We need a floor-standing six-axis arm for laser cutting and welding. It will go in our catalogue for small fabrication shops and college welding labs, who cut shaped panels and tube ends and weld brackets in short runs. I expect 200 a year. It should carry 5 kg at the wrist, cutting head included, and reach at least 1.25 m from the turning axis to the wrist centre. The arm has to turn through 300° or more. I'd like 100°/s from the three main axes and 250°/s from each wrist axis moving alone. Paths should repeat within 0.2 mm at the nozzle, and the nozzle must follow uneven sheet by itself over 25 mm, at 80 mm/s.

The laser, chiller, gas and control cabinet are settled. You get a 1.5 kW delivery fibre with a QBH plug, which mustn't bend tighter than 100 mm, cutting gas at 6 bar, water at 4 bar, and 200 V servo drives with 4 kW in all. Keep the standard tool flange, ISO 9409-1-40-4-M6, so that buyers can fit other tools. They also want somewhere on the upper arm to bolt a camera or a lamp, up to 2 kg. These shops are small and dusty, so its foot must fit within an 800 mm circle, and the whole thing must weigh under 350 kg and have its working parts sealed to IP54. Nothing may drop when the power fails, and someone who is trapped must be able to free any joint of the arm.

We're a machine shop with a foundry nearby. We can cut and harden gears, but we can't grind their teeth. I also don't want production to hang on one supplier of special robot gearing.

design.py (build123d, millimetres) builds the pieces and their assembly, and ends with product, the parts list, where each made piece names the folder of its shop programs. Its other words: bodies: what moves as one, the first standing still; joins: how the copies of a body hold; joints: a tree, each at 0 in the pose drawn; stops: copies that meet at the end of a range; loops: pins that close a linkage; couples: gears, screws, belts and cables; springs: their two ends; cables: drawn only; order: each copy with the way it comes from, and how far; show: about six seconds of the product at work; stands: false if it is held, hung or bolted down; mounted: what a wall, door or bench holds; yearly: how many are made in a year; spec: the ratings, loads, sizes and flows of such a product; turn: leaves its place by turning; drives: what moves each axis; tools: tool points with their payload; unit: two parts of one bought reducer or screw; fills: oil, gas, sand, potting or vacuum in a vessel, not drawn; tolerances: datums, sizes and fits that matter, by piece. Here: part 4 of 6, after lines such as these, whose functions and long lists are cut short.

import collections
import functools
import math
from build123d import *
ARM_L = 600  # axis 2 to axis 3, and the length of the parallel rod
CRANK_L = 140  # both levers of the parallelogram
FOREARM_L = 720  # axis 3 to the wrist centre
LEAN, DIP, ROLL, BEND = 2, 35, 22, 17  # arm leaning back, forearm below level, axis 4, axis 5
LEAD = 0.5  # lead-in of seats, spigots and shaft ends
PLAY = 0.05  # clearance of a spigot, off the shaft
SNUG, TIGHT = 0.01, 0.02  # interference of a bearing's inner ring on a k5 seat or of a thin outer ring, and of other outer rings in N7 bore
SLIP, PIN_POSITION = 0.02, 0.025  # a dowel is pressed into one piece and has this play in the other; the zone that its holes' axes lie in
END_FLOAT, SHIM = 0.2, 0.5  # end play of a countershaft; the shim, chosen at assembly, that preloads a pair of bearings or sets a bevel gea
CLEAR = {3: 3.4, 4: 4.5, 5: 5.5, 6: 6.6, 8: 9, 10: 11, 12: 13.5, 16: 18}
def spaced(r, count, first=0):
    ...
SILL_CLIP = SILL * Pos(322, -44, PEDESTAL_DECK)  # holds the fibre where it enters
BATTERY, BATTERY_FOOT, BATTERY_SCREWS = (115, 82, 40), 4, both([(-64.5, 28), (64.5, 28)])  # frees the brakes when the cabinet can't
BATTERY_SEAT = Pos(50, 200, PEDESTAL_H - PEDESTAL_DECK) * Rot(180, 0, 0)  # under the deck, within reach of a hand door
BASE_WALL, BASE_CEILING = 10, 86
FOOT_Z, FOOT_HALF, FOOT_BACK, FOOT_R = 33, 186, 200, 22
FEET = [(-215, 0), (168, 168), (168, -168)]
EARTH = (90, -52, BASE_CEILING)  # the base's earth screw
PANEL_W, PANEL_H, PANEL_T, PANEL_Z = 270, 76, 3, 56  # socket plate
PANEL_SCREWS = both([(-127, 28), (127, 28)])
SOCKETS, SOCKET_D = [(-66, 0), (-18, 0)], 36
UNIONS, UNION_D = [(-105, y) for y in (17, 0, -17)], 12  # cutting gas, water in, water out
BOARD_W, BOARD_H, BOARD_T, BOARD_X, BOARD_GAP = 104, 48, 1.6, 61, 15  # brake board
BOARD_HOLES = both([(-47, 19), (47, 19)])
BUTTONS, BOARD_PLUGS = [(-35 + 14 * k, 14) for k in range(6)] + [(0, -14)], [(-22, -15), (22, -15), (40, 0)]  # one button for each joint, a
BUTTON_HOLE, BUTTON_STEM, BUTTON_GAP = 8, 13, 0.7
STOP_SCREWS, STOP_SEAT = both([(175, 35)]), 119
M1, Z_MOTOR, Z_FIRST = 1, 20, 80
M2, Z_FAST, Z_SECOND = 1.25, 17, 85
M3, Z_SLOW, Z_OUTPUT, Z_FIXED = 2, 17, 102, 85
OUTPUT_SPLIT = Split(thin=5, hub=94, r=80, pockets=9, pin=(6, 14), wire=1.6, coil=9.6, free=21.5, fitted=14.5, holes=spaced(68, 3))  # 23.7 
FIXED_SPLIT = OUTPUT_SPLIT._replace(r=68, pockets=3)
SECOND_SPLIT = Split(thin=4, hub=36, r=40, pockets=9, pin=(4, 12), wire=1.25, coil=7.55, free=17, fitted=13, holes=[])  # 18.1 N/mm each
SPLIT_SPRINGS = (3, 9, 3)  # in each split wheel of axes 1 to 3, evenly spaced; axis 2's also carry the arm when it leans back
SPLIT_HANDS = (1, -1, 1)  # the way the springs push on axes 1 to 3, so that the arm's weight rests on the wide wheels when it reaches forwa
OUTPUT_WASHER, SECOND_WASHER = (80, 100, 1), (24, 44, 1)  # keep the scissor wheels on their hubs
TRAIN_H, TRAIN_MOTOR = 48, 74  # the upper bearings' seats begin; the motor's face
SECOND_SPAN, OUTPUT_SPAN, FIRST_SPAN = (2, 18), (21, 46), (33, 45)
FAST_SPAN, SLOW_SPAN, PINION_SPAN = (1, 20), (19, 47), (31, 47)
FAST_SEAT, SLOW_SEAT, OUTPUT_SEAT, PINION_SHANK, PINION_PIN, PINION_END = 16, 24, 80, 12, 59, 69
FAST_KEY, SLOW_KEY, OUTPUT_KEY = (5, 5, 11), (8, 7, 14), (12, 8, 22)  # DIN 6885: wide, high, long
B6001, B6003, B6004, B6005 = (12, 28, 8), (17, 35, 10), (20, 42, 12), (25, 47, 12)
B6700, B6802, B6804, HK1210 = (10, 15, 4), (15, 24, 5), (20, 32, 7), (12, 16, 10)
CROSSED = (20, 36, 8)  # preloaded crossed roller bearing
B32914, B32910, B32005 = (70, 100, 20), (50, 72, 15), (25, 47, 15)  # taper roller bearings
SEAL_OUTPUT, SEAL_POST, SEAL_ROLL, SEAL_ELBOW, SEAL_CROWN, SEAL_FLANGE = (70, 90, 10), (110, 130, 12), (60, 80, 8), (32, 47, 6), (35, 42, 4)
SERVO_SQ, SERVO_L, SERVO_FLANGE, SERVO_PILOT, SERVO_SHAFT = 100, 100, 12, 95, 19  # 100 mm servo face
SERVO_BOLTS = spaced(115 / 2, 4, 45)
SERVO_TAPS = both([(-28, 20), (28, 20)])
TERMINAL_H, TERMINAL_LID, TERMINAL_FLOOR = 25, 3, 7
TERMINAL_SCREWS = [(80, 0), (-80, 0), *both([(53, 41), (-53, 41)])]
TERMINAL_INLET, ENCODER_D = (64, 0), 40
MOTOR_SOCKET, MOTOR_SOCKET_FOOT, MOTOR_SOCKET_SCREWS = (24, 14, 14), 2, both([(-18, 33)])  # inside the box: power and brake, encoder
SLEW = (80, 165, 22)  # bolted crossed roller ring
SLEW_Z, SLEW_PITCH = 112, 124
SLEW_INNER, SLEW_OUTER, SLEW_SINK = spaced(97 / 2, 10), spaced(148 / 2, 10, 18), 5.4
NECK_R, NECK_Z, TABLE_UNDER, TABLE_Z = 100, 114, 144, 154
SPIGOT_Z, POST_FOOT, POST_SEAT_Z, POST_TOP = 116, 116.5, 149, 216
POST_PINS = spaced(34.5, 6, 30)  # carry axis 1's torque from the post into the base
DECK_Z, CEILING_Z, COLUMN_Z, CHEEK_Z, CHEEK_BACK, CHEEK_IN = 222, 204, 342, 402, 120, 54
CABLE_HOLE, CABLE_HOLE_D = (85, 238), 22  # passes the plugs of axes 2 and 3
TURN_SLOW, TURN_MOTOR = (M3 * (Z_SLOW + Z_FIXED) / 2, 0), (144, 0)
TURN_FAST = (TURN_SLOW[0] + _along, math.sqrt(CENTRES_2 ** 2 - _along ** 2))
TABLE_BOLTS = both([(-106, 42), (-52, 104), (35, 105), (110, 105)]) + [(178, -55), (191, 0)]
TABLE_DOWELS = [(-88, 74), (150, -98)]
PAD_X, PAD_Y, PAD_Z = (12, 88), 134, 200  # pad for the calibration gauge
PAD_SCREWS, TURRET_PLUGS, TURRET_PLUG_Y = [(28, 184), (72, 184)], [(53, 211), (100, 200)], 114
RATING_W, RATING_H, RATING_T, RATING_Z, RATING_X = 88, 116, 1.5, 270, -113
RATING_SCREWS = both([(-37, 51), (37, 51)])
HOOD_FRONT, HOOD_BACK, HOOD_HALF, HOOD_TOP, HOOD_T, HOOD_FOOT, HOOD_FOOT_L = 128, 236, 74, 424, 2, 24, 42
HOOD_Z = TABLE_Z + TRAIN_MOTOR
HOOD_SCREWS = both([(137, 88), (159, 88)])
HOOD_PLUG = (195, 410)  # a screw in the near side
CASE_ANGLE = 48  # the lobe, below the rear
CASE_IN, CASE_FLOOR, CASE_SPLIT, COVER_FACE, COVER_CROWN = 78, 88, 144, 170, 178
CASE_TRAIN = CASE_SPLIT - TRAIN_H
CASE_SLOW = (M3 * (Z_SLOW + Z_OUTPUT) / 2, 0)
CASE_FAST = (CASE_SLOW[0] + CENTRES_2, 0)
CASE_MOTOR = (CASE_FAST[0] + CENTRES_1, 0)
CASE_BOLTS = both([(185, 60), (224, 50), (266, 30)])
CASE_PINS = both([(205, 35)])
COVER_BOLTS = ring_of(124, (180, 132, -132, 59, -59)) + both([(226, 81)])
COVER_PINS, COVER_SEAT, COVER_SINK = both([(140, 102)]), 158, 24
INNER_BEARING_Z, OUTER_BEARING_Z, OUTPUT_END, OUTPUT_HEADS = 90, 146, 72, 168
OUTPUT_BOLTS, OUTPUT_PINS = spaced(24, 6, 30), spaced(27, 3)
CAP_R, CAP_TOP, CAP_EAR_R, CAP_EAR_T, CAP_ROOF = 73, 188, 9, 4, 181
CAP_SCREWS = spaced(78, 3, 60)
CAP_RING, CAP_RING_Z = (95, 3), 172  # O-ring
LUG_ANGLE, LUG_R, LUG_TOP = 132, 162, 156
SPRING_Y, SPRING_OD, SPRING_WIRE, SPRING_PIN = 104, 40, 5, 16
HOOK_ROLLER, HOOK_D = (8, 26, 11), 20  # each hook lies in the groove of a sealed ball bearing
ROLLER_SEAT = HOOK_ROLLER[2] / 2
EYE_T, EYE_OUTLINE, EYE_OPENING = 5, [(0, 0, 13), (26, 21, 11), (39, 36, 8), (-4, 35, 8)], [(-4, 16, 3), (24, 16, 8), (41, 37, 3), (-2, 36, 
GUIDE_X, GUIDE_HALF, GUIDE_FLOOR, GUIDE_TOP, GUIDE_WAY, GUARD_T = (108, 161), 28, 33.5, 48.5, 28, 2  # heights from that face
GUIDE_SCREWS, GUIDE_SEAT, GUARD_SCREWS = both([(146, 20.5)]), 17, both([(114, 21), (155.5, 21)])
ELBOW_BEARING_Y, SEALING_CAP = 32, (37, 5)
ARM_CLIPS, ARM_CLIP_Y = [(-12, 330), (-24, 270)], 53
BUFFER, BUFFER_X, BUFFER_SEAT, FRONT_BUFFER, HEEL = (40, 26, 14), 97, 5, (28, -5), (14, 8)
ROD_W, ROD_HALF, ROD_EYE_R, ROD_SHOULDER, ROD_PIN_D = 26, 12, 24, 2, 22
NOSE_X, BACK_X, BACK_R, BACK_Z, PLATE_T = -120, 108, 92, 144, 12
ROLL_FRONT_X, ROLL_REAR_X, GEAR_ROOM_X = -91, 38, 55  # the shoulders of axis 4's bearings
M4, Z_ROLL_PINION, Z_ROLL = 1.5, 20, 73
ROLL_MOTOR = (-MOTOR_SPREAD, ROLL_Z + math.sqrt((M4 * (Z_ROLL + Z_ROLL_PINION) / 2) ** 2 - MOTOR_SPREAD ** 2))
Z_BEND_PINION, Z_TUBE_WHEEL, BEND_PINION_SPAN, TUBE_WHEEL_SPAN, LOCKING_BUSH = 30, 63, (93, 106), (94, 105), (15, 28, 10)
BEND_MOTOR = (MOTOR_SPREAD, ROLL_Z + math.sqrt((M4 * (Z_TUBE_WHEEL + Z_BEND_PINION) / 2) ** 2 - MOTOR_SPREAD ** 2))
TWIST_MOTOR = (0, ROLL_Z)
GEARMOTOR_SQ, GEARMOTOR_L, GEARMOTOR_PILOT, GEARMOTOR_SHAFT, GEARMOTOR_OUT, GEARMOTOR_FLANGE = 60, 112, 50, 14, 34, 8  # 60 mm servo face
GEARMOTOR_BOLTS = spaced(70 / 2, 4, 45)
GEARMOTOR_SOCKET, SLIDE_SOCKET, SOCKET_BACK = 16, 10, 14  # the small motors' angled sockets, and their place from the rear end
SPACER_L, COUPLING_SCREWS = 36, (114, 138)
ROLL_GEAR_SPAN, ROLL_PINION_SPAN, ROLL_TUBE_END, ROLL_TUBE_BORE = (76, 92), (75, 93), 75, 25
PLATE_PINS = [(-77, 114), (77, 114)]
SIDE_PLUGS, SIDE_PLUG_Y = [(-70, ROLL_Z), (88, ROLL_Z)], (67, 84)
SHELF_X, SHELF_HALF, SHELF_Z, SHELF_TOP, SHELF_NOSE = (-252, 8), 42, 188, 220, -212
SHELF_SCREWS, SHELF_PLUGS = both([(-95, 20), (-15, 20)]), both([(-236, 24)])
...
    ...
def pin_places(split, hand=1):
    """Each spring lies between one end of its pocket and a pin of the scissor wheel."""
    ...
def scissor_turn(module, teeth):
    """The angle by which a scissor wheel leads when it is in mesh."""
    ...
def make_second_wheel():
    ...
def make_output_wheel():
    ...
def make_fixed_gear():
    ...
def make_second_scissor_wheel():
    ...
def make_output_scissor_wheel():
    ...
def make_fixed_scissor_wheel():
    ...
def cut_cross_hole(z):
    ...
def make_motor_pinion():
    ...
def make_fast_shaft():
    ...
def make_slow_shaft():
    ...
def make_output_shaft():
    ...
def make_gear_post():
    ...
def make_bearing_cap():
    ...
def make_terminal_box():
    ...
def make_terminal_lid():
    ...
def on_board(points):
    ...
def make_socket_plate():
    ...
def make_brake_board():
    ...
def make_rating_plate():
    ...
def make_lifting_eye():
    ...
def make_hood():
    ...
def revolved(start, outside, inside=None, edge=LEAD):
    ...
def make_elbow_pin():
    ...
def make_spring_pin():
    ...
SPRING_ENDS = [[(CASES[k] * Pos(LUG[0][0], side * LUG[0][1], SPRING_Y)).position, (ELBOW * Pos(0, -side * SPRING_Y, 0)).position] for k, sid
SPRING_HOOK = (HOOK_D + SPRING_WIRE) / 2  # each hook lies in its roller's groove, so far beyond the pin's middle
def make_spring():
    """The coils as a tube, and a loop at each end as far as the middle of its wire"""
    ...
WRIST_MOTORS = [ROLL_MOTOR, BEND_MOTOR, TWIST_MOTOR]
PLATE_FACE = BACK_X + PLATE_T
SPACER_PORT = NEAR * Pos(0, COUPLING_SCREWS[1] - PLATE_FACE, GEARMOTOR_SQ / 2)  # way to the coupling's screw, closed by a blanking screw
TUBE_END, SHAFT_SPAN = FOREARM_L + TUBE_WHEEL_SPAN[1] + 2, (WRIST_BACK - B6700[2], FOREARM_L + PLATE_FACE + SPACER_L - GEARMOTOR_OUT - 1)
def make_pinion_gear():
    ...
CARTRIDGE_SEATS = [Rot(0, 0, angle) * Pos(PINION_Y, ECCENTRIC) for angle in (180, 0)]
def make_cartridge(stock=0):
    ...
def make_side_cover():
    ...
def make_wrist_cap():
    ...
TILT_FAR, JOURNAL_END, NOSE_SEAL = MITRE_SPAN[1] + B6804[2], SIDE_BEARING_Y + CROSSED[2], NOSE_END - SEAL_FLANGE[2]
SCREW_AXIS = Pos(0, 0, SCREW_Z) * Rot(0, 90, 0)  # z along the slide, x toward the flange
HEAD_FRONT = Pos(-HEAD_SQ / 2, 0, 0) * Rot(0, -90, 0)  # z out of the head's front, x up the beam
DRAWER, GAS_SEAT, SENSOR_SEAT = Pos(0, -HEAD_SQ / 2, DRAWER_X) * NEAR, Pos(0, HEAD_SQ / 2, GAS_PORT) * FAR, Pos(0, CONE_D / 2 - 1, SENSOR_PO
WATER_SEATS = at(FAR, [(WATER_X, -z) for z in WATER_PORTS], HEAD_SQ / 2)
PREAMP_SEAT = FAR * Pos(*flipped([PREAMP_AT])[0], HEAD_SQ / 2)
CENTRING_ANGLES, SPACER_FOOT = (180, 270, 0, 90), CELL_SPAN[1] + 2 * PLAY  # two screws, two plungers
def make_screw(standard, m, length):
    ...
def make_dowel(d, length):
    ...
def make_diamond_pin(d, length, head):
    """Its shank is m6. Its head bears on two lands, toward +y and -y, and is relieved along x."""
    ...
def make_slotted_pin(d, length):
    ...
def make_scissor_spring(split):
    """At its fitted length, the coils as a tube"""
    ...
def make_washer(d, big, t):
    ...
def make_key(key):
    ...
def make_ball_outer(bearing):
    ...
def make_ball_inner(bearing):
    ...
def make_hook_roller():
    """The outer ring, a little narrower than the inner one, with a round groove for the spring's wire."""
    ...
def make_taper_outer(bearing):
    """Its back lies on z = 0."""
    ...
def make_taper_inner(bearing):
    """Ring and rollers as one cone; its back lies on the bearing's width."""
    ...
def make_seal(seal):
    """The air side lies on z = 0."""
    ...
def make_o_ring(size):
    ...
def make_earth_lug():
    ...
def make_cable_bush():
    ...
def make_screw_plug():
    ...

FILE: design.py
def make_sleeve(d, big, length):
    """Polyurethane, stretched by 3% over a pin of that diameter."""
    return revolved(0, [(big, length)], [(round(d / 1.03, 1), length)])


def make_sealing_cap():
    d, t = SEALING_CAP
    return revolved(0, [(d + 0.2, t)], [(0, 1.5), (d - 3, t)], 0.3)

def make_button_boot():
    """The pip under its dome ends just over the switch's stem."""
    with BuildPart() as boot:
        revolve(turned(-1, [(BUTTON_HOLE + 2, 0), (BUTTON_HOLE + 0.5, PANEL_T), (BUTTON_HOLE + 3, PANEL_T + 1), (BUTTON_HOLE + 1, BUTTON_HOLE - 1, PANEL_T + 4)], [(BUTTON_HOLE - 2, PANEL_T + 3), (0, PANEL_T + 4)], 0), Axis.Z)
        revolve(turned(BUTTON_STEM - BOARD_GAP + BUTTON_GAP, [(4, PANEL_T + 4)], edge=0), Axis.Z)
    return boot.part


def crossed_race(bearing, pitch, h, inner, gap=0.25):
    """The rollers are drawn as a ridge on the inner ring"""
    p, c, gap = pitch / 2, bearing[2] / 2, -gap if inner else gap
    far = bearing[0 if inner else 1] / 2
    return outline([(far, 0), (p + gap, 0), (p + gap, c - h), (p + h + max(gap, 0), c), (p + gap, c + h), (p + gap, 2 * c), (far, 2 * c)]).moved(NEAR)


def slew_race(inner):
    return crossed_race(SLEW, SLEW_PITCH, 6.2, inner)


def make_crossed_ring(inner):
    with BuildPart() as ring:
        revolve(crossed_race(CROSSED, (CROSSED[0] + CROSSED[1]) / 2, 2, inner, 0.02), Axis.Z)
    return ring.part


def make_slew_outer():
    with BuildPart() as ring:
        revolve(slew_race(False), Axis.Z)
        cut(at(Location(), SLEW_OUTER, 0, FLIP), cutter((9.5, SLEW_SINK), (CLEAR[5], SLEW[2])))
    return ring.part


def make_slew_inner():
    with BuildPart() as ring:
        revolve(slew_race(True), Axis.Z)
        cut(at(Location(), SLEW_INNER, SLEW[2]), cutter((5, SLEW[2])))
    return ring.part


def socket_place(square, length, socket):
    return Pos(0, -(square + socket) / 2, length - SOCKET_BACK)


def motor_case(square, flange, length, pilot, bolts, hole, rotor, shaft, socket=0):
    """A servo's flange on z = 0, its pilot below, its ribbed eight-sided body above with the socket toward -y, and the room of its rotor."""
    with BuildPart() as case:
        with BuildSketch():
            RectangleRounded(square, square, square / 16)
            with Locations(*bolts):
                Circle(hole / 2, mode=Mode.SUBTRACT)
        extrude(amount=flange)
        Cylinder((pilot - PLAY) / 2, 2.5, align=DOWN)
        with BuildSketch(Plane.XY.offset(flange)):
            RegularPolygon(square / 2, 8, major_radius=False, rotation=22.5)
        extrude(amount=length - flange)
        with BuildSketch(Plane.XY.offset(0.3 * length)):
            with PolarLocations(square / 2, 4):
                with GridLocations(1, square / 8, 1, 3):
                    Rectangle(square / 25, square / 25)
        extrude(amount=0.55 * length, mode=Mode.SUBTRACT)
        with BuildSketch(Plane.XY.offset(0.88 * length)):  # the seam of the end cap
            Circle(square)
            RegularPolygon(square / 2 - 0.8, 8, major_radius=False, rotation=22.5, mode=Mode.SUBTRACT)
        extrude(amount=1, mode=Mode.SUBTRACT)
        if socket:
            with Locations(socket_place(square, length, socket)):
                Box(socket, socket, socket)
        revolve(turned(-3, [(shaft + 0.1, flange), (rotor + 1, 0.6 * length + 1), (shaft + 0.1, length - 4)], edge=0), Axis.Z, mode=Mode.SUBTRACT)
    return case.part


def motor_rotor(flange, length, rotor, shaft, out):
    return turned(-out, [(shaft, flange + 0.5), (rotor, 0.6 * length + 0.5), (shaft, length - 4.5)], edge=0.3)


def make_servo():
    with BuildPart() as servo:
        add(motor_case(SERVO_SQ, SERVO_FLANGE, SERVO_L, SERVO_PILOT, SERVO_BOLTS, CLEAR[8], 52, SERVO_SHAFT))
        with Locations((0, 0, SERVO_L)):
            Cylinder(ENCODER_D / 2, 18, align=UP)
        cut(at(Location(), SERVO_TAPS, SERVO_L), cutter((5, 12)))
    return servo.part


def make_servo_rotor():
    out = TRAIN_MOTOR - PINION_SPAN[1] - 2
    with BuildPart() as rotor:
        revolve(motor_rotor(SERVO_FLANGE, SERVO_L, 52, SERVO_SHAFT, out), Axis.Z)
        cut([Pos(0, 0, -out) * FLIP], cutter((PINION_SHANK, 22), lead=0.3))
        cut_cross_hole(PINION_PIN - TRAIN_MOTOR)
    return rotor.part


def make_gearmotor():
    return motor_case(GEARMOTOR_SQ, GEARMOTOR_FLANGE, GEARMOTOR_L, GEARMOTOR_PILOT, GEARMOTOR_BOLTS, CLEAR[5], 32, GEARMOTOR_SHAFT, GEARMOTOR_SOCKET)


def make_gearmotor_output():
    with BuildPart() as output:
        revolve(motor_rotor(GEARMOTOR_FLANGE, GEARMOTOR_L, 32, GEARMOTOR_SHAFT, GEARMOTOR_OUT), Axis.Z)
        put([key_place(GEARMOTOR_SHAFT, FAST_KEY, (2 - GEARMOTOR_OUT, 20 - GEARMOTOR_OUT))], key_slot((5, 5, 18), 5))
    return output.part


def make_slide_motor():
    with BuildPart() as motor:
        add(motor_case(SLIDE_MOTOR_SQ, 5, SLIDE_MOTOR_L, SLIDE_MOTOR_PILOT, SLIDE_MOTOR_BOLTS, CLEAR[4], 26, 8, SLIDE_SOCKET))
        chamfer(motor.faces().sort_by(Axis.Z)[-1].edges(), 4)
    return motor.part


def make_slide_rotor():
    with BuildPart() as rotor:
        revolve(motor_rotor(5, SLIDE_MOTOR_L, 26, 8, 19), Axis.Z)
    return rotor.part


# a coupling's radius, and its set screws as (height, angle, shaft); each key lies opposite a screw
SHAFT_COUPLING = 13, [(COUPLING_SCREWS[0], 180, SHAFT_D), (COUPLING_SCREWS[0], 90, SHAFT_D), (COUPLING_SCREWS[1], 180, GEARMOTOR_SHAFT)]
SLIDE_COUPLING = 9, [(SLIDE_SET_SCREWS[0], 0, THRUST[0]), (SLIDE_SET_SCREWS[1], 0, 8)]
RECEIVER_SCREW = RECEIVER_D / 2, [(PLUG_SCREW, 90, PLUG_BORE)]
PLUG_TOP, PLUG_NIPPLES = RECEIVER_Z[3] + 108, [radial(RECEIVER_Z[3] + z, 90, 18) for z in (32, 46)]  # for the cooling water
FIBRE_SLEEVE = (17, 29, 368, -0.4, -0.6, -1)  # where the grey sleeve over the fibre begins, and its direction there


def cut_set_screws(m, r, screws):
    for z, angle, shaft in screws:
        cut([radial(z, angle, r)], cutter((m, r - shaft / 2 + 1)))


def make_shaft_coupling():
    start, mid = BACK_X + 1, SHAFT_SPAN[1] - FOREARM_L + 0.5
    with BuildPart() as coupling:
        revolve(turned(start, [(2 * SHAFT_COUPLING[0], mid + 24)], [(B6700[0], mid), (GEARMOTOR_SHAFT + 0.02, mid + 24)]), Axis.Z)
        cut_keyway(GEARMOTOR_SHAFT, FAST_KEY, (mid + 1, mid + 24))
        cut_keyway(B6700[0], SHAFT_KEY, (start, mid))
        cut_set_screws(4, *SHAFT_COUPLING)
    return coupling.part


def make_slide_coupling():
    with BuildPart() as coupling:
        revolve(turned(COUPLING_X[0], [(2 * SLIDE_COUPLING[0], COUPLING_X[1])], [(THRUST[0] + 0.02, 80), (8.02, COUPLING_X[1])], 0.3), Axis.Z)
        cut_set_screws(3, *SLIDE_COUPLING)
    return coupling.part


def make_locking_bush():
    """Its two cones and their screws as one"""
    d, big, wide = LOCKING_BUSH
    with BuildPart() as bush:
        revolve(turned(0, [(big + TIGHT, wide)], [(d - TIGHT, wide)], 0.3), Axis.Z)
        put(at(Location(), spaced((d + big) / 4, 4, 45), wide), make_screw("ISO4762", 3, 8))
    return bush.part


def bevel_teeth(module, teeth, mate, face):
    """One straight tooth of a gear about z, its apex at the origin and the tooth on +x; and the root cone's inner and outer corner."""
    cone = math.atan2(teeth, mate)
    reach, back = module * teeth / 2 / math.sin(cone), module * teeth / 2 / math.cos(cone)
    base, inner = back * math.cos(math.radians(20)), 1 - face / reach
    involute = lambda r: math.tan(a := math.acos(min(base / r, 1))) - a
    half = lambda r: math.pi * module / 4 / back + involute(back) - involute(r)
    flank = [(back + e * module, half(back + e * module)) for e in (-1.6, -0.6, -0.3, 0, 0.3, 0.6, 0.9)]
    point = lambda r, a: Vector(reach * math.sin(cone) + (r * math.cos(a) - back) * math.cos(cone), r * math.sin(a), reach * math.cos(cone) - (r * math.cos(a) - back) * math.sin(cone))
    corners = [point(r, -a) for r, a in flank] + [point(r, a) for r, a in flank[::-1]]
    tooth = Solid.make_loft([Wire.make_polygon([p * k for p in corners]) for k in (inner + 0.01, 0.99)], True)
    root = point(back - 1.25 * module, 0)
    return tooth, (2 * root.X * inner, root.Z * inner), (2 * root.X, root.Z)


def make_twist_crown_wheel():
    """Pressed on its shaft; its web is closed, and seals the gear room."""
    tooth, (d0, z0), (d1, z1) = bevel_teeth(BEVEL_M, Z_CROWN, Z_BEVEL, BEVEL_FACE)
    front, web, back = (y - PINION_Y for y in (CROWN_Y[0], CROWN_WEB, CROWN_Y[1]))
    bore, hub = CROSSED[0] / 2, SEAL_CROWN[0] / 2
    with BuildPart() as wheel:
        revolve(outline([(bore, front), (hub - LEAD, front), (hub, front + LEAD), (hub, web), (d0 / 2, web), (d0 / 2, z0), (d1 / 2, z1), (d1 / 2, back), (bore, back)]).moved(NEAR), Axis.Z)
        put([Rot(0, 0, 360 * k / Z_CROWN) for k in range(Z_CROWN)], tooth)
    return wheel.part


def make_crown_wheel():
    front, heads, back = (y - PINION_Y for y in (CROWN_Y[0], CROWN_SEAT, CROWN_Y[1]))
    with BuildPart() as wheel:
        add(make_twist_crown_wheel())
        cut(at(Location(), CROWN_SCREWS, back), cutter((6, back - heads), (CLEAR[3], back - front)))
        cut(at(Location(), CROWN_PINS, back), cutter((4 + 2 * SLIP, back - front)))  # the trunnion centres the wheel
    return wheel.part


def make_bevel_pinion():
    tooth, (d0, z0), (d1, z1) = bevel_teeth(BEVEL_M, Z_BEVEL, Z_CROWN, BEVEL_FACE)
    with BuildPart() as pinion:
        revolve(turned(z0, [(d0, d1, z1), (12.5, COLLAR_X - 2.5), (COLLAR_D, COLLAR_X), (HK1210[0], WRIST_BACK + SPUR_L)], edge=0), Axis.Z)
        put([Rot(0, 0, 360 * k / Z_BEVEL) for k in range(Z_BEVEL)], tooth)
    return pinion.part


def make_mitre_gear():
    tooth, (d0, z0), (d1, z1) = bevel_teeth(MITRE_M, Z_MITRE, Z_MITRE, MITRE_FACE)
    with BuildPart() as gear:
        revolve(turned(MITRE_SPAN[0], [(d0, z0), (d0, d1, z1), (d1, 17.8, MITRE_SPAN[1])], [(MITRE_BORE, MITRE_SPAN[1])], 0), Axis.Z)
        put([Rot(0, 0, 360 * k / Z_MITRE) for k in range(Z_MITRE)], tooth)
        with Locations((MITRE_FLAT + 0.02, 0, MITRE_SPAN[0])):
            Box(1, 6, MITRE_SPAN[1] - MITRE_SPAN[0] - 1.2, align=(Align.MIN, Align.CENTER, Align.MIN))
    return gear.part


def make_rail():
    with BuildPart() as rail:
        extrude(outline([(y, z) for y, z in ((-6, 0), (6, 0), (6, 4), (5, 5), (6, 6), (6, RAIL[2]), (-6, RAIL[2]), (-6, 6), (-5, 5), (-6, 4))]).moved(REAR), amount=RAIL[0] / 2, both=True)
        cut(at(Location(), RAIL_HOLES, RAIL[2]), cutter((6, 4.5), (3.5, RAIL[2])))
    return rail.part


def make_rail_block():
    with BuildPart() as part:
        w = RAIL_BLOCK[1] / 2
        inside = [(6.05, 3), (6.05, 4), (5.05, 5), (6.05, 6), (6.05, RAIL[2] + 0.05)]
        extrude(outline([(w, RAIL_H), (w, 3), *inside, *[(-y, z) for y, z in inside[::-1]], (-w, 3), (-w, RAIL_H)]).moved(REAR), amount=RAIL_BLOCK[0] / 2, both=True)
        cut(at(Location(), RAIL_TAPS, RAIL_H), cutter((3, RAIL_TAP_DEPTH)))
    return part.part


def make_ball_screw():
    return revolved(-14, [(8, THRUST_X), (THRUST[0], 79)], edge=0.3)


def make_ball_nut():
    with BuildPart() as nut:
        with BuildSketch(Plane.XY.offset(NUT_X)):
            Circle(13.5)
            Rectangle(18, 27, mode=Mode.INTERSECT)
            with Locations(*NUT_SCREWS):
                Circle(CLEAR[3] / 2, mode=Mode.SUBTRACT)
        extrude(amount=4)
        with Locations((0, 0, NUT_X)):
            Cylinder((NUT_D - PLAY) / 2, 12, align=DOWN)
        cut([(0, 0, NUT_X + 4)], cutter((8.04, 16)))
    return nut.part


def make_buffer():
    with BuildPart() as buffer:
        with BuildSketch():
            RectangleRounded(BUFFER[1], BUFFER[0], 3)
        extrude(amount=BUFFER[2])
        cut([(0, 0, BUFFER[2])], cutter((12, BUFFER[2] - BUFFER_SEAT), (CLEAR[6], BUFFER[2])))
    return buffer.part


def clip_centre(d):
    return Vector(d / 2 + 10, 0, d / 2 + CLIP_SEAT)


def make_clip(d):
    """A P-clip: its screw on the origin, its loop's axis along y."""
    x, _, z = clip_centre(d)
    with BuildPart() as clip:
        with BuildSketch(Plane.XZ):
            Polygon((-5, 0), (5, 0), (5, CLIP_SEAT - 1.4), (x, CLIP_SEAT - 1.3), (x, CLIP_SEAT), (-5, CLIP_SEAT), align=None)
            with Locations((x, z)):
                Circle(d / 2 + 1.4)
                Circle(d / 2 + 0.2, mode=Mode.SUBTRACT)
        extrude(amount=5, both=True)
        cut([(0, 0, CLIP_SEAT)], cutter((CLEAR[5], CLIP_SEAT)))
    return clip.part


def holder_centre(d):
    return Vector(0, 0, d / 2 + HOLDER_RISE)


def make_holder(d, m):
    """A hinged ring on a round foot, drawn shut: its screw on the origin, its axis along y"""
    centre, top = holder_centre(d), d + HOLDER_RISE + HOLDER_WALL
    with BuildPart() as holder:
        Cylinder(HOLDER_FOOT[m] / 2, HOLDER_RISE + 2, align=UP)
        with Locations(Pos(centre) * NEAR):
            Cylinder(d / 2 + HOLDER_WALL, HOLDER_W)
            Cylinder(d / 2 + 0.1, HOLDER_W, mode=Mode.SUBTRACT)
        cut([(0, 0, CLIP_SEAT)], sunk(m, top - CLIP_SEAT, CLIP_SEAT))
    return holder.part


def make_socket():
    return revolved(-16, [(SOCKET_D, PANEL_T), (SOCKET_D + 8, PANEL_T + 3), (SOCKET_D, PANEL_T + 18)], [(0, PANEL_T + 8), (SOCKET_D - 4, PANEL_T + 18)], 0.3)


def make_motor_socket():
    """Its foot's screw on the origin, its mouth toward +x."""
    long, wide, high = MOTOR_SOCKET
    with BuildPart() as socket:
        Box(8, 8, MOTOR_SOCKET_FOOT, align=UP)
        with Locations((4, 0, 0)):
            Box(long, wide, high, align=(Align.MIN, Align.CENTER, Align.MIN))
        cut([(0, 0, MOTOR_SOCKET_FOOT)], cutter((CLEAR[3], MOTOR_SOCKET_FOOT)))
    return socket.part


def make_union():
    with BuildPart() as union:
        revolve(turned(-16, [(UNION_D, PANEL_T + 4), (UNION_D - 1, PANEL_T + 12)], [(6, -4), (4, 3), (6, PANEL_T + 12)], 0.3), Axis.Z)
        with BuildSketch(Plane.XY.offset(PANEL_T)):
            RegularPolygon(7, 6, major_radius=False)
            Circle(3, mode=Mode.SUBTRACT)
        extrude(amount=4)
    return union.part


def make_panel_nut(d, flats):
    with BuildPart() as nut:
        with BuildSketch():
            RegularPolygon(flats / 2, 6, major_radius=False, rotation=30)
            Circle(d / 2, mode=Mode.SUBTRACT)
        extrude(amount=-5)
    return nut.part


def make_standoff():
    with BuildPart() as post:
        with BuildSketch():
            RegularPolygon(2.75, 6, major_radius=False)
            Circle(1.5, mode=Mode.SUBTRACT)
        extrude(amount=-BOARD_GAP)
    return post.part


def make_lens():
    return revolved(0, [(LENS_D - 0.1, LENS_T)], edge=0.3)


def make_lens_retainer():
    bore, t = RETAINER
    with BuildPart() as ring:
        revolve(turned(0, [(CELL_THREAD[0], t)], [(bore, t)], 0), Axis.Z)
        with Locations((0, 0, t)):  # for the spanner
            Box(CELL_D, 1, 1, align=DOWN, mode=Mode.SUBTRACT)
    return ring.part


def make_window():
    return revolved(0, [WINDOW], edge=0)


def make_window_ring():
    """Drawn free, its lip in the slot's floor."""
    groove, low, high = WINDOW_GROOVE
    return revolved(-WINDOW_SQUEEZE, [(WINDOW_CLEAR + 1.5, WINDOW[0], 0.7), (WINDOW[0], low), (groove - 0.2, high - 0.1), (WINDOW[0], WINDOW_Z)], [(WINDOW_CLEAR, WINDOW_Z)], 0)


BALL_PLUNGER_D = 4  # thread, M
BALL_PLUNGER_L = 9  # body length, without the nose
BALL_PLUNGER_NOSE = 2.5  # ball diameter
BALL_PLUNGER_S = 0.8  # stroke; the nose stands out as far
BALL_PLUNGER_SLOT = 0.6  # screwdriver slot's width; 0 with a hexagon socket
BALL_PLUNGER_HEX = 0  # hexagon socket across flats; 0 with a slot
BALL_PLUNGER_DEEP = 0.7  # depth of the slot or socket


def make_ball_plunger_body():
    r = BALL_PLUNGER_NOSE / 2
    lip = 0.12 * r
    mouth = math.sqrt(r * r - max(0, r - BALL_PLUNGER_S - lip) ** 2) + 0.02
    with BuildPart() as body:
        with Locations((0, 0, -BALL_PLUNGER_L / 2)):
            Cylinder(BALL_PLUNGER_D / 2, BALL_PLUNGER_L)
        chamfer(body.edges().filter_by(GeomType.CIRCLE), 0.08 * BALL_PLUNGER_D)
        with Locations((0, 0, -lip / 2)):
            Cylinder(mouth, lip, mode=Mode.SUBTRACT)  # rolled in, keeps the ball
        with Locations((0, 0, -lip - 0.3 * BALL_PLUNGER_L)):
            Cylinder(r + 0.05, 0.6 * BALL_PLUNGER_L, mode=Mode.SUBTRACT)  # room for the spring
        if BALL_PLUNGER_SLOT:
            with Locations((0, 0, BALL_PLUNGER_DEEP / 2 - BALL_PLUNGER_L)):
                Box(2 * BALL_PLUNGER_D, BALL_PLUNGER_SLOT, BALL_PLUNGER_DEEP, mode=Mode.SUBTRACT)
        else:
            with BuildSketch(Plane.XY.offset(-BALL_PLUNGER_L)):
                RegularPolygon(BALL_PLUNGER_HEX / 2, 6, major_radius=False)
            extrude(amount=BALL_PLUNGER_DEEP, mode=Mode.SUBTRACT)
    return body.part


def make_ball_plunger_ball():
    with BuildPart() as ball:
        with Locations((0, 0, BALL_PLUNGER_S - BALL_PLUNGER_NOSE / 2)):
            Sphere(BALL_PLUNGER_NOSE / 2)
    return ball.part


def make_fibre_receiver():
    """The plug's pins go down the slots and turn under the lip, which holds its end on the datum."""
    foot, thread, head, top = RECEIVER_Z
    wide = BAYONET_PIN + 0.2
    with BuildPart() as receiver:
        revolve(turned(foot, [(RECEIVER_PILOT - TIGHT, thread), (FOCUS_THREAD[0], head), (RECEIVER_D, top)], [(12, FIBRE_END), (PLUG_BORE, top)]), Axis.Z)
        for side in (0, 180):
            revolve(outline([(0, BAYONET_Z - wide / 2), (BAYONET_R + 0.5, BAYONET_Z - wide / 2), (BAYONET_R + 0.5, BAYONET_Z + BAYONET_PIN / 2), (0, BAYONET_Z + BAYONET_PIN / 2)]).moved(Rot(0, 0, side - 12) * NEAR),
                    Axis.Z, BAYONET_TURN + 12, mode=Mode.SUBTRACT)
        with Locations(Pos(0, 0, BAYONET_Z - wide / 2) * Rot(0, 0, BAYONET_TURN)):
            Box(2 * BAYONET_R + 2, wide, top - foot, align=UP, mode=Mode.SUBTRACT)
        cut_set_screws(5, *RECEIVER_SCREW)
    return receiver.part


def make_fibre_plug():
    top = RECEIVER_Z[3]
    with BuildPart() as plug:
        revolve(turned(FIBRE_END, [(PLUG_BORE - TIGHT, top + LEAD), (32, 26, top + 22), (20, 14, top + 100), (17, PLUG_TOP)], edge=0.3), Axis.Z)
        with Locations((0, 0, BAYONET_Z)):
            Cylinder(BAYONET_PIN / 2, 2 * BAYONET_R, rotation=(0, 90, 0))
        with Locations(*PLUG_NIPPLES):
            Cylinder(4, 12, align=DOWN)
    return plug.part


def make_ceramic():
    return revolved(NOZZLE_X, [(17, CONE_END), (CERAMIC_D, CONE_END + 8)], [CONTACT_SEAT, (CONTACT_D, CONE_END + 8)], 0.3)


def make_nozzle_contact():
    return revolved(NOZZLE_X, [CONTACT_SEAT, (CONTACT_D, CONTACT_TOP - 1), (CONTACT_D, CONTACT_D - 0.6, CONTACT_TOP)], [(8, CONTACT_SEAT[1] - 0.4), (CONTACT_BORE, CONTACT_TOP)], 0)


def make_nozzle():
    return revolved(NOZZLE_TIP, [(3, 14, NOZZLE_X - 4), (14, NOZZLE_X), (8, NOZZLE_X + 7)], [(1.5, NOZZLE_TIP + 3), (1.5, 5.5, NOZZLE_X + 7)], 0)


def make_gas_fitting():
    return revolved(-5, [(5, 0), (10, 14)], [(2.5, 3), (6, 14)], 0.3)


def make_sensor_socket():
    """Its insulated spring pin is drawn pushed in by 1 mm, as it bears on the nozzle's sleeve."""
    return revolved((CONTACT_D - CONE_D) / 2 + 1, [(1.5, -9), (3, -5), (5, 0), (9, 10)], edge=0.3)


def make_release_battery():
    """Its feet lie on z = 0."""
    long, wide, high = BATTERY
    with BuildPart() as pack:
        with BuildSketch():
            RectangleRounded(long + 28, wide, 4)
            with Locations(*BATTERY_SCREWS):
                Circle(CLEAR[5] / 2, mode=Mode.SUBTRACT)
        extrude(amount=BATTERY_FOOT)
        Box(long, wide, high, align=UP)
    return pack.part


def make_preamplifier():
    wide, long, high = PREAMP
    with BuildPart() as case:
        with BuildSketch():
            RectangleRounded(wide, long, 3)
            with Locations(*PREAMP_SCREWS):
                Circle(CLEAR[3] / 2, mode=Mode.SUBTRACT)
        extrude(amount=PREAMP_FOOT)
        Box(wide, long - 16, high, align=UP)
    return case.part


# ================================================================ where the pieces lie
def spun(frame, centre, angle=0, z=0):
    return frame * Pos(*centre, z) * Rot(0, 0, angle)


def meshed(a, angle, teeth, b, mate):
    """The angle of the gear at b that meshes with the gear at a."""
    line = math.degrees(math.atan2(b[1] - a[1], b[0] - a[0]))
    return line + 180 - (0.5 - (line - angle) * teeth / 360) * 360 / mate


def train(frame, angle, teeth, slow, fast, motor, hand):
    """The frames of a train's output gear, slow shaft, fast shaft and rotor, and of its motor's face. The second wheel lies hub up."""
    second = meshed((0, 0), angle + hand * scissor_turn(M3, teeth) / 2, teeth, slow, Z_SLOW)
    first = meshed(slow, second - hand * scissor_turn(M2, Z_SECOND) / 2, Z_SECOND, fast, Z_FAST)
    return spun(frame, (0, 0), angle), spun(frame, slow, second), spun(frame, fast, first), spun(frame, motor, meshed(fast, first, Z_FIRST, motor, Z_MOTOR)), spun(frame, motor, 0, TRAIN_MOTOR)


def scissors(hubs, module, teeth, splits):
    """The places of the scissor wheels on those hubs, of their pins and of their springs. For the other hand a scissor wheel is turned over."""
    wheels, pins, springs = [], [], []
    for hub, count, split, hand, filled in zip(hubs, teeth, splits, SPLIT_HANDS, SPLIT_SPRINGS):
        (_, along, deep), every = pocket_size(split), split.pockets // filled
        wheels.append(hub * Rot(0, 0, hand * scissor_turn(module, count)) * Pos(0, 0, split.thin / 2) * Rot(90 - 90 * hand, 0, 0))
        pins += [hub * place * Pos(0, 0, LEAD) for place in pin_places(split, hand)[::every]]
        springs += [hub * place * Pos(0, -hand * along / 2, split.thin + deep / 2) * Rot(-90 * hand, 0, 0) for place in pocket_places(split)[::every]]
    return wheels, pins, springs


def lift(frames, z, turn=Location()):
    return [frame * Pos(0, 0, z) * turn for frame in frames]


def on_all(frames, points, z=0, turn=Location()):
    return [place for frame in frames for place in at(frame, points, z, turn)]


def pin_pair(frame, points, z):
    """The places of a dowel and of its diamond pin, their x along the line between them."""
    (x0, y0), (x1, y1) = points
    return at(frame, points, z, Rot(0, 0, math.degrees(math.atan2(y1 - y0, x1 - x0))))


def sides(frame):
    return [frame * NEAR, frame * FAR]


WHEELS, SLOWS, FASTS, ROTORS, SERVOS = zip(train(BASE * Pos(0, 0, TABLE_Z), 0, Z_FIXED, TURN_SLOW, TURN_FAST, TURN_MOTOR, SPLIT_HANDS[0]),
                                           *(train(case * Pos(0, 0, CASE_TRAIN), angle, Z_OUTPUT, CASE_SLOW, CASE_FAST, CASE_MOTOR, hand) for case, angle, hand in zip(CASES, (CASE_ANGLE - LEAN, -DIP - CASE_ANGLE), SPLIT_HANDS[1:])))
OUTPUT_HUBS, SECOND_HUBS = lift(WHEELS, OUTPUT_SPAN[0]), lift(SLOWS, SECOND_SPAN[1], FLIP)
OUTPUT_SCISSORS, OUTPUT_SCISSOR_PINS, OUTPUT_SCISSOR_SPRINGS = scissors(OUTPUT_HUBS, M3, (Z_FIXED, Z_OUTPUT, Z_OUTPUT), (FIXED_SPLIT, OUTPUT_SPLIT, OUTPUT_SPLIT))
SECOND_SCISSORS, SECOND_SCISSOR_PINS, SECOND_SCISSOR_SPRINGS = scissors(SECOND_HUBS, M2, 3 * [Z_SECOND], 3 * [SECOND_SPLIT])
OUTPUTS = [ARM * NEAR, CRANK * FAR]
LUGS = [CASES[0] * Pos(*LUG[0]) * Rot(0, 0, CASE_ANGLE), CASES[1] * Pos(*flipped(LUG)[0]) * Rot(0, 0, -CASE_ANGLE)]
SPRINGS = [Location(Plane(low - (high - low).normalized() * SPRING_HOOK, Vector(0, 1, 0).cross(high - low), high - low)) for low, high in SPRING_ENDS]
CRANK_PIN, ROD_PINS, ROD_FLAT = CRANK * FAR * Pos(CRANK_L, 0), sides(ELBOW * Pos(CRANK_L, 0, 0)), ROD * Rot(0, -90, 0) * FAR
ROD_BEARINGS = [ROD_FLAT * Pos(x, 0, z) for x in (0, ARM_L) for z in (-ROD_HALF, ROD_SHOULDER)]
BACK, ALONG, ROLLED = ELBOW * REAR, FOREARM * REAR, FOREARM * Pos(FOREARM_L, 0, 0) * REAR
ROLL_PINION, BEND_PINION = (spun(BACK, motor, meshed(TWIST_MOTOR, -ROLL, wheel, motor, pinion)) for motor, wheel, pinion in ((ROLL_MOTOR, Z_ROLL, Z_ROLL_PINION), (BEND_MOTOR, Z_TUBE_WHEEL, Z_BEND_PINION)))
GEARMOTORS = [spun(BACK, motor, angle, z) for motor, angle, z in zip(WRIST_MOTORS, (-90, 90, 0), (PLATE_FACE, PLATE_FACE, PLATE_FACE + SPACER_L))]
GEARMOTOR_SOCKETS, COUPLING = [motor * socket_place(GEARMOTOR_SQ, GEARMOTOR_L, GEARMOTOR_SOCKET) for motor in GEARMOTORS], spun(BACK, TWIST_MOTOR, 90)
GEARMOTOR_OUTPUTS = [*lift((ROLL_PINION, BEND_PINION), PLATE_FACE), COUPLING * Pos(0, 0, PLATE_FACE + SPACER_L)]
CARTRIDGES = at(ALONG, [(-PINION_Y, 0), (PINION_Y, 0)])
BEVELS = [frame * Rot(0, 0, angle + 180 / Z_BEVEL) for frame, angle in zip(CARTRIDGES, (180 + BEND * Z_CROWN / Z_BEVEL, -BEND * Z_CROWN / Z_BEVEL))]
NEEDLES, THRUST_WASHERS = ([frame * Pos(0, 0, z) for frame in CARTRIDGES for z in pair] for pair in ((CARTRIDGE_SPAN[0] + NEEDLE_SEAT - HK1210[2], CARTRIDGE_SPAN[1] - NEEDLE_SEAT), (COLLAR_X, CARTRIDGE_SPAN[1])))
TWIST_SHAFT = TILT * FAR
THIN_BEARINGS = [*[TOOL * Pos(0, 0, z) for z in (MITRE_SPAN[1] + B6802[2], MITRE_SPAN[1], NOSE_SEAL - B6802[2])], ROLLED * Pos(0, 0, ROLL_GEAR_SPAN[1] - B6802[2])]
WRIST_SHIMS = [*lift(sides(TILT), CROWN_Y[1]), TWIST_SHAFT * Pos(0, 0, TILT_FAR)]
MAIN_BEARINGS = [frame * place for frame in CASES for place in (Pos(0, 0, INNER_BEARING_Z), Pos(0, 0, OUTER_BEARING_Z + B32914[2]) * FLIP)]
ROLL_BEARINGS = [ROLLED * Pos(0, 0, ROLL_FRONT_X) * FLIP, ROLLED * Pos(0, 0, ROLL_REAR_X)]
SLOW_BEARINGS, FAST_BEARINGS = ([frame * Pos(0, 0, z) for frame in frames for z in (-bearing[2], TRAIN_H)] for frames, bearing in ((SLOWS, B6004), (FASTS, B6001)))
SCREW_PLUGS = [BASE * port for port in (*TABLE_PORTS, TURRET_PORT)] + [case * port for case in CASES for port in CASE_PORTS]
SLIDE, PLATE, FACE = TOOL * SCREW_AXIS, BASE * PANEL, HEAD * HEAD_FRONT
BOARD = PLATE * Pos(BOARD_X, 0, -BOARD_GAP - BOARD_T)
CLIPS = [*[spun(ARM * NEAR, point, angle, ARM_CLIP_Y) for point, angle in zip(ARM_CLIPS, (-35, 0))], SILL_CLIP * Rot(0, 0, -60)]

# The fibre slides through the arm's guide and a ring on the forearm, and the tool's leads through another
ARM_GUIDE, GUIDE_RINGS = ARM * ARM_SEATS[3], [spun(FOREARM * FAR, point, -60, FOREARM_CLIP_Y) for point in flipped(FOREARM_CLIPS)]
HOLDERS = [ELBOW * ELBOW_HOLDER_SEATS[0] * Rot(0, 0, 180), ELBOW * ELBOW_HOLDER_SEATS[1] * Rot(0, 0, 135), FOREARM * Pos(*FOREARM_HOLDER) * FLIP * Rot(0, 0, 110)]
HARNESS_GUIDE, PREAMPLIFIER, CENTRE_SHAFT = CASES[0] * Pos(0, 0, CASE_IN) * FLIP, HEAD * PREAMP_SEAT, COUPLING * Pos(0, 0, -FOREARM_L)
ROLLERS = lift(LUGS, SPRING_Y + ROLLER_SEAT, FLIP) + lift(sides(ELBOW), SPRING_Y - ROLLER_SEAT)
CARTRIDGE_EARS = on_all([ALONG * place for place in CARTRIDGE_SEATS], CARTRIDGE_SCREWS)
INLETS = [spun(servo, (0, 0), angle, SERVO_L) for servo, angle in zip(SERVOS, (180, 0, 0))]
MOTOR_SOCKETS, ENCODER_SOCKETS = (on_all(INLETS, [point], TERMINAL_FLOOR) for point in MOTOR_SOCKET_SCREWS)
BLANKING_SCREWS = at(ELBOW, SHELF_PLUGS, SHELF_Z + 16) + [FOREARM * place for place in FOREARM_SEATS[:3]] + [ARM * place for place in ARM_PLUG_SEATS]
HOUSING_SCREWS = [*[ELBOW * NEAR * Pos(*point, y) for point, y in zip(SIDE_PLUGS, SIDE_PLUG_Y)], GEARMOTORS[2] * Pos(0, 0, -SPACER_L) * SPACER_PORT, *at(BASE * NEAR, TURRET_PLUGS, TURRET_PLUG_Y)]
JOINT_DOWELS, JOINT_DIAMONDS = zip(pin_pair(BASE, TABLE_DOWELS, TABLE_Z - 9), *(pin_pair(case, COVER_PINS, CASE_SPLIT - 11) for case in CASES))
PLATE_DOWEL, PLATE_DIAMOND = pin_pair(BACK, PLATE_PINS, BACK_X - 8)
TOOL_DOWELS = at(TOOL, BRACKET_PINS, SLIDE_Z[0] - 5) + at(SLIDE, MOUNT_PINS, SLIDE_X[1] - 5) + at(TOOL, HEAD_PINS, CARRIAGE_Z[1] - 5)
CENTRING = [HEAD * radial(CENTRING_Z, angle, CELL_D / 2) for angle in CENTRING_ANGLES]
WATER_FITTINGS, STRAP_SCREWS = [HEAD * place for place in WATER_SEATS], at(TOOL * NEAR, STRAP_ENDS, SLIDE_HALF)
GAS_FITTING, SENSOR_SOCKET, EARTH_LUG = HEAD * GAS_SEAT, HEAD * SENSOR_SEAT, BASE * Pos(*EARTH) * FLIP
CABLE_BUSHES = at(BASE * NEAR, [CABLE_HOLE], CASE_IN) + at(BASE * FAR, flipped([CABLE_HOLE]), CASE_IN) + on_all(INLETS, [TERMINAL_INLET], 0, FLIP)
SHAFT_SET_SCREWS = [COUPLING * radial(z, angle, shaft / 2 + 6) for z, angle, shaft in SHAFT_COUPLING[1]]
SLIDE_SCREWS = [SLIDE * radial(z, angle, shaft / 2 + 5) for z, angle, shaft in SLIDE_COUPLING[1]]

if __name__ == "__main__":
    cap_screw, button_screw, set_screw = (functools.partial(make_screw, standard) for standard in ("ISO4762", "ISO7380", "ISO4026"))
    socket, socket_nut, standoff, gear_case, cap, o_ring = make_socket(), make_panel_nut(SOCKET_D, 41), make_standoff(), make_gear_case(), make_bearing_cap(), make_o_ring(CAP_RING)
    output_shaft, output_wheel, slow_shaft, second_wheel, fast_shaft, first_wheel = make_output_shaft(), make_output_wheel(), make_slow_shaft(), make_second_wheel(), make_fast_shaft(), make_first_wheel()
    motor_pinion, servo, servo_rotor, terminal_box, terminal_lid = make_motor_pinion(), make_servo(), make_servo_rotor(), make_terminal_box(), make_terminal_lid()
    lifting_eye, spring_pin, spring, elbow_pin, gearmotor, gearmotor_output = make_lifting_eye(), make_spring_pin(), make_spring(), make_elbow_pin(), make_gearmotor(), make_gearmotor_output()
    cartridge, bevel_pinion, pinion_gear, mitre_gear, side_cover, wrist_cap = make_cartridge(), make_bevel_pinion(), make_pinion_gear(), make_mitre_gear(), make_side_cover(), make_wrist_cap()
    output_scissor, second_scissor = make_output_scissor_wheel(), make_second_scissor_wheel()
    assembly = Compound(children=[
        Location() * make_pedestal(),  # Pedestal
        BATTERY_SEAT * make_release_battery(),  # Release battery
        *[place * cap_screw(5, 12) for place in at(BATTERY_SEAT, BATTERY_SCREWS, BATTERY_FOOT)],  # Battery screw
        BASE * make_base(),  # Base
        *[place * make_screw("ISO4017", 16, 55) for place in at(BASE, FEET, FOOT_Z - 2)],  # Foot bolt
        BASE * make_stop_bar(),  # Stop bar
        *[place * cap_screw(10, 25) for place in at(BASE, STOP_SCREWS, STOP_SEAT)],  # Stop bar screw
        EARTH_LUG * make_earth_lug(),  # Earth lug
        EARTH_LUG * Pos(0, 0, 0.8) * make_washer(5.3, 8.5, 0.6),  # Earth lock washer
        EARTH_LUG * Pos(0, 0, 1.4) * cap_screw(5, 8),  # Earth screw
        PLATE * make_socket_plate(),  # Socket plate
        *[place * cap_screw(5, 12) for place in at(PLATE, PANEL_SCREWS, PANEL_T)],  # Socket plate screw
        *[place * socket for place in at(PLATE, SOCKETS)],  # Socket
        *[place * make_union() for place in at(PLATE, UNIONS)],  # Bulkhead union
        *[place * make_panel_nut(UNION_D, 14) for place in at(PLATE, UNIONS)],  # Union nut
        *[place * make_button_boot() for place in at(PLATE, on_board(BUTTONS))],  # Button boot
        *[place * socket_nut for place in at(PLATE, SOCKETS)],  # Socket nut
        *[place * standoff for place in at(PLATE, on_board(BOARD_HOLES))],  # Standoff
        BOARD * make_brake_board(),  # Brake board
        *[place * button_screw(3, 6) for place in at(PLATE, on_board(BOARD_HOLES), PANEL_T) + at(BOARD, BOARD_HOLES, 0, FLIP)],  # Board screw
        BASE * Pos(0, 0, SLEW_Z) * make_slew_inner(),  # Slewing inner ring
        BASE * Pos(0, 0, SLEW_Z) * make_slew_outer(),  # Slewing outer ring
        *[place * cap_screw(5, 35) for place in at(BASE, SLEW_INNER, BASE_CEILING, FLIP)],  # Base screw
        *[place * cap_screw(5, 30) for place in at(BASE, SLEW_OUTER, SLEW_Z + SLEW_SINK, FLIP)],  # Slewing ring screw
        BASE * make_gear_post(),  # Gear post
        *[place * make_dowel(6, 20) for place in at(BASE, POST_PINS, SPIGOT_Z - 10)],  # Post dowel
        *[place * cap_screw(5, 25) for place in at(BASE, SLEW_INNER, POST_SEAT_Z)],  # Post screw
        OUTPUT_HUBS[0] * make_fixed_gear(),  # Fixed gear
        OUTPUT_SCISSORS[0] * make_fixed_scissor_wheel(),  # Fixed scissor wheel
        BASE * make_turntable(),  # Turntable
        BASE * Pos(0, 0, TABLE_Z - SEAL_POST[2] - 1) * make_seal(SEAL_POST),  # Post seal
        *[place * cap_screw(8, 25) for place in at(BASE, TABLE_BOLTS, TABLE_UNDER + 1, FLIP)],  # Turntable bolt
        *[place * make_dowel(8, 20) for place in JOINT_DOWELS],  # Joint dowel
        *[place * make_diamond_pin(8, 20, 11) for place in JOINT_DIAMONDS],  # Joint diamond pin
        BASE * make_turret(),  # Turret
        *[place * make_seal(SEAL_OUTPUT) for place in [BASE * Pos(0, 0, CEILING_Z + SEAL_OUTPUT[2]) * FLIP, *lift(CASES, CASE_IN + 1)]],  # Output seal
        *[place * make_cable_bush() for place in CABLE_BUSHES],  # Cable bush
        *[place * make_screw_plug() for place in SCREW_PLUGS],  # Screw plug
        BASE * RATING * make_rating_plate(),  # Rating plate
        *[place * button_screw(3, 6) for place in at(BASE * RATING, RATING_SCREWS, RATING_T)],  # Rating plate screw
        *[place * cap_screw(6, 10) for place in at(BASE * NEAR, PAD_SCREWS, PAD_Y - 2)],  # Gauge pad screw
        BASE * make_hood(),  # Hood
        *[place * button_screw(5, 10) for place in at(BASE, HOOD_SCREWS, HOOD_Z + HOOD_T)],  # Hood screw
        BASE * NEAR * Pos(*HOOD_PLUG, HOOD_HALF) * button_screw(4, 6),  # Hood blanking screw
        *[place * slow_shaft for place in SLOWS],  # Slow shaft
        *[place * second_wheel for place in SECOND_HUBS],  # Second wheel
        *[place * second_scissor for place in SECOND_SCISSORS],  # Second scissor wheel
        *[place * make_slotted_pin(*SECOND_SPLIT.pin) for place in SECOND_SCISSOR_PINS],  # Second scissor pin
        *[place * make_scissor_spring(SECOND_SPLIT) for place in SECOND_SCISSOR_SPRINGS],  # Second scissor spring
        *[place * make_washer(SECOND_WASHER[0] + 0.1, *SECOND_WASHER[1:]) for place in lift(SLOWS, SECOND_SPAN[1])],  # Second wheel washer
        *[place * key_place(SLOW_SEAT, SLOW_KEY, SECOND_SPAN) * make_key(SLOW_KEY) for place in SLOWS],  # Slow key
        *[place * make_ball_inner(B6004) for place in SLOW_BEARINGS],  # Slow inner ring
        *[place * make_ball_outer(B6004) for place in SLOW_BEARINGS],  # Slow outer ring
        *[place * fast_shaft for place in FASTS],  # Fast shaft
        *[place * first_wheel for place in FASTS],  # First wheel
        *[place * key_place(FAST_SEAT, FAST_KEY, FIRST_SPAN) * make_key(FAST_KEY) for place in FASTS],  # Fast key
        *[place * make_ball_inner(B6001) for place in FAST_BEARINGS],  # Fast inner ring
        *[place * make_ball_outer(B6001) for place in FAST_BEARINGS],  # Fast outer ring
        *[place * motor_pinion for place in ROTORS],  # Motor pinion
        *[place * Pos(0, 9, PINION_PIN) * NEAR * make_slotted_pin(4, 18) for place in ROTORS],  # Pinion pin
        *[place * servo_rotor for place in lift(ROTORS, TRAIN_MOTOR)],  # Servo rotor
        *[place * servo for place in SERVOS],  # Servo
        *[place * cap_screw(8, 25) for place in on_all(SERVOS, SERVO_BOLTS, SERVO_FLANGE)],  # Servo bolt
        *[place * terminal_box for place in INLETS],  # Terminal box
        *[place * make_motor_socket() for place in MOTOR_SOCKETS],  # Motor socket
        *[place * make_motor_socket() for place in ENCODER_SOCKETS],  # Encoder socket
        *[place * cap_screw(3, 8) for place in on_all(INLETS, MOTOR_SOCKET_SCREWS, TERMINAL_FLOOR + MOTOR_SOCKET_FOOT)],  # Motor socket screw
        *[place * cap_screw(5, 16) for place in on_all(SERVOS, SERVO_TAPS, SERVO_L + TERMINAL_FLOOR)],  # Terminal box screw
        *[place * terminal_lid for place in lift(SERVOS, SERVO_L + TERMINAL_H)],  # Terminal lid
        *[place * button_screw(4, 10) for place in on_all(SERVOS, TERMINAL_SCREWS, SERVO_L + TERMINAL_H + TERMINAL_LID)],  # Lid screw
        *[place * gear_case for place in CASES],  # Gear case
        *[place * make_dowel(10, 20) for place in on_all(CASES, CASE_PINS, CASE_IN - 12)],  # Case dowel
        *[place * cap_screw(12, 30) for place in on_all(CASES, CASE_BOLTS, CASE_FLOOR + 2)],  # Case bolt
        HARNESS_GUIDE * make_harness_guide(),  # Harness guide
        *[place * cap_screw(5, 25) for place in at(HARNESS_GUIDE, GUIDE_SCREWS, GUIDE_SEAT)],  # Guide screw
        HARNESS_GUIDE * Pos(0, 0, GUIDE_TOP) * make_harness_guard(),  # Harness guard
        *[place * button_screw(4, 8) for place in at(HARNESS_GUIDE, GUARD_SCREWS, GUIDE_TOP + GUARD_T)],  # Guard screw
        CASES[0] * make_near_cover(),  # Near cover
        CASES[1] * make_far_cover(),  # Far cover
        *[place * cap_screw(12, 35) for place in on_all(CASES, COVER_BOLTS, COVER_SEAT)],  # Cover bolt
        *[place * output_shaft for place in OUTPUTS],  # Output shaft
        *[place * make_dowel(8, 20) for place in on_all(OUTPUTS, OUTPUT_PINS, OUTPUT_END - 9)],  # Output dowel
        *[place * output_wheel for place in OUTPUT_HUBS[1:]],  # Output wheel
        *[place * output_scissor for place in OUTPUT_SCISSORS[1:]],  # Output scissor wheel
        *[place * make_slotted_pin(*OUTPUT_SPLIT.pin) for place in OUTPUT_SCISSOR_PINS],  # Output scissor pin
        *[place * make_scissor_spring(OUTPUT_SPLIT) for place in OUTPUT_SCISSOR_SPRINGS],  # Output scissor spring
        *[place * make_washer(OUTPUT_WASHER[0] + 0.1, *OUTPUT_WASHER[1:]) for place in lift(OUTPUT_HUBS, -OUTPUT_WASHER[2])],  # Output wheel washer
        *[place * key_place(OUTPUT_SEAT, OUTPUT_KEY, OUTPUT_SPAN) * make_key(OUTPUT_KEY) for place in WHEELS],  # Output key
        *[place * make_taper_inner(B32914) for place in MAIN_BEARINGS],  # Main cone
        *[place * make_taper_outer(B32914) for place in MAIN_BEARINGS],  # Main cup
        *[place * cap_screw(10, 120) for place in at(OUTPUTS[0], OUTPUT_BOLTS, OUTPUT_HEADS)],  # Arm bolt
        *[place * cap_screw(10, 110) for place in at(OUTPUTS[1], OUTPUT_BOLTS, OUTPUT_HEADS)],  # Crank bolt
        *[place * make_washer(80.1, B32914[1] - 0.2, SHIM) for place in lift(CASES, OUTER_BEARING_Z + B32914[2])],  # Main shim
        *[place * cap for place in CASES],  # Bearing cap
        *[place * o_ring for place in lift(CASES, CAP_RING_Z)],  # Cap ring
        *[place * cap_screw(5, 12) for place in on_all(CASES, CAP_SCREWS, COVER_CROWN + CAP_EAR_T)],  # Cap screw
        *[place * lifting_eye for place in (LUGS[0] * Pos(0, 0, CASE_SPLIT - EYE_T), LUGS[1] * Pos(0, 0, CASE_SPLIT) * FLIP)],  # Lifting eye
        *[place * spring_pin for place in LUGS],  # Spring pin
        *[place * cap_screw(8, 30) for place in lift(LUGS, LUG_TOP - 1)],  # Spring pin screw
        *[place * make_ball_inner(HOOK_ROLLER) for place in ROLLERS],  # Hook roller hub
        *[place * make_hook_roller() for place in ROLLERS],  # Hook roller
        *[place * cap_screw(8, 20) for place in lift(ROLLERS, HOOK_ROLLER[2])],  # Hook roller screw
        *[place * spring for place in SPRINGS],  # Spring
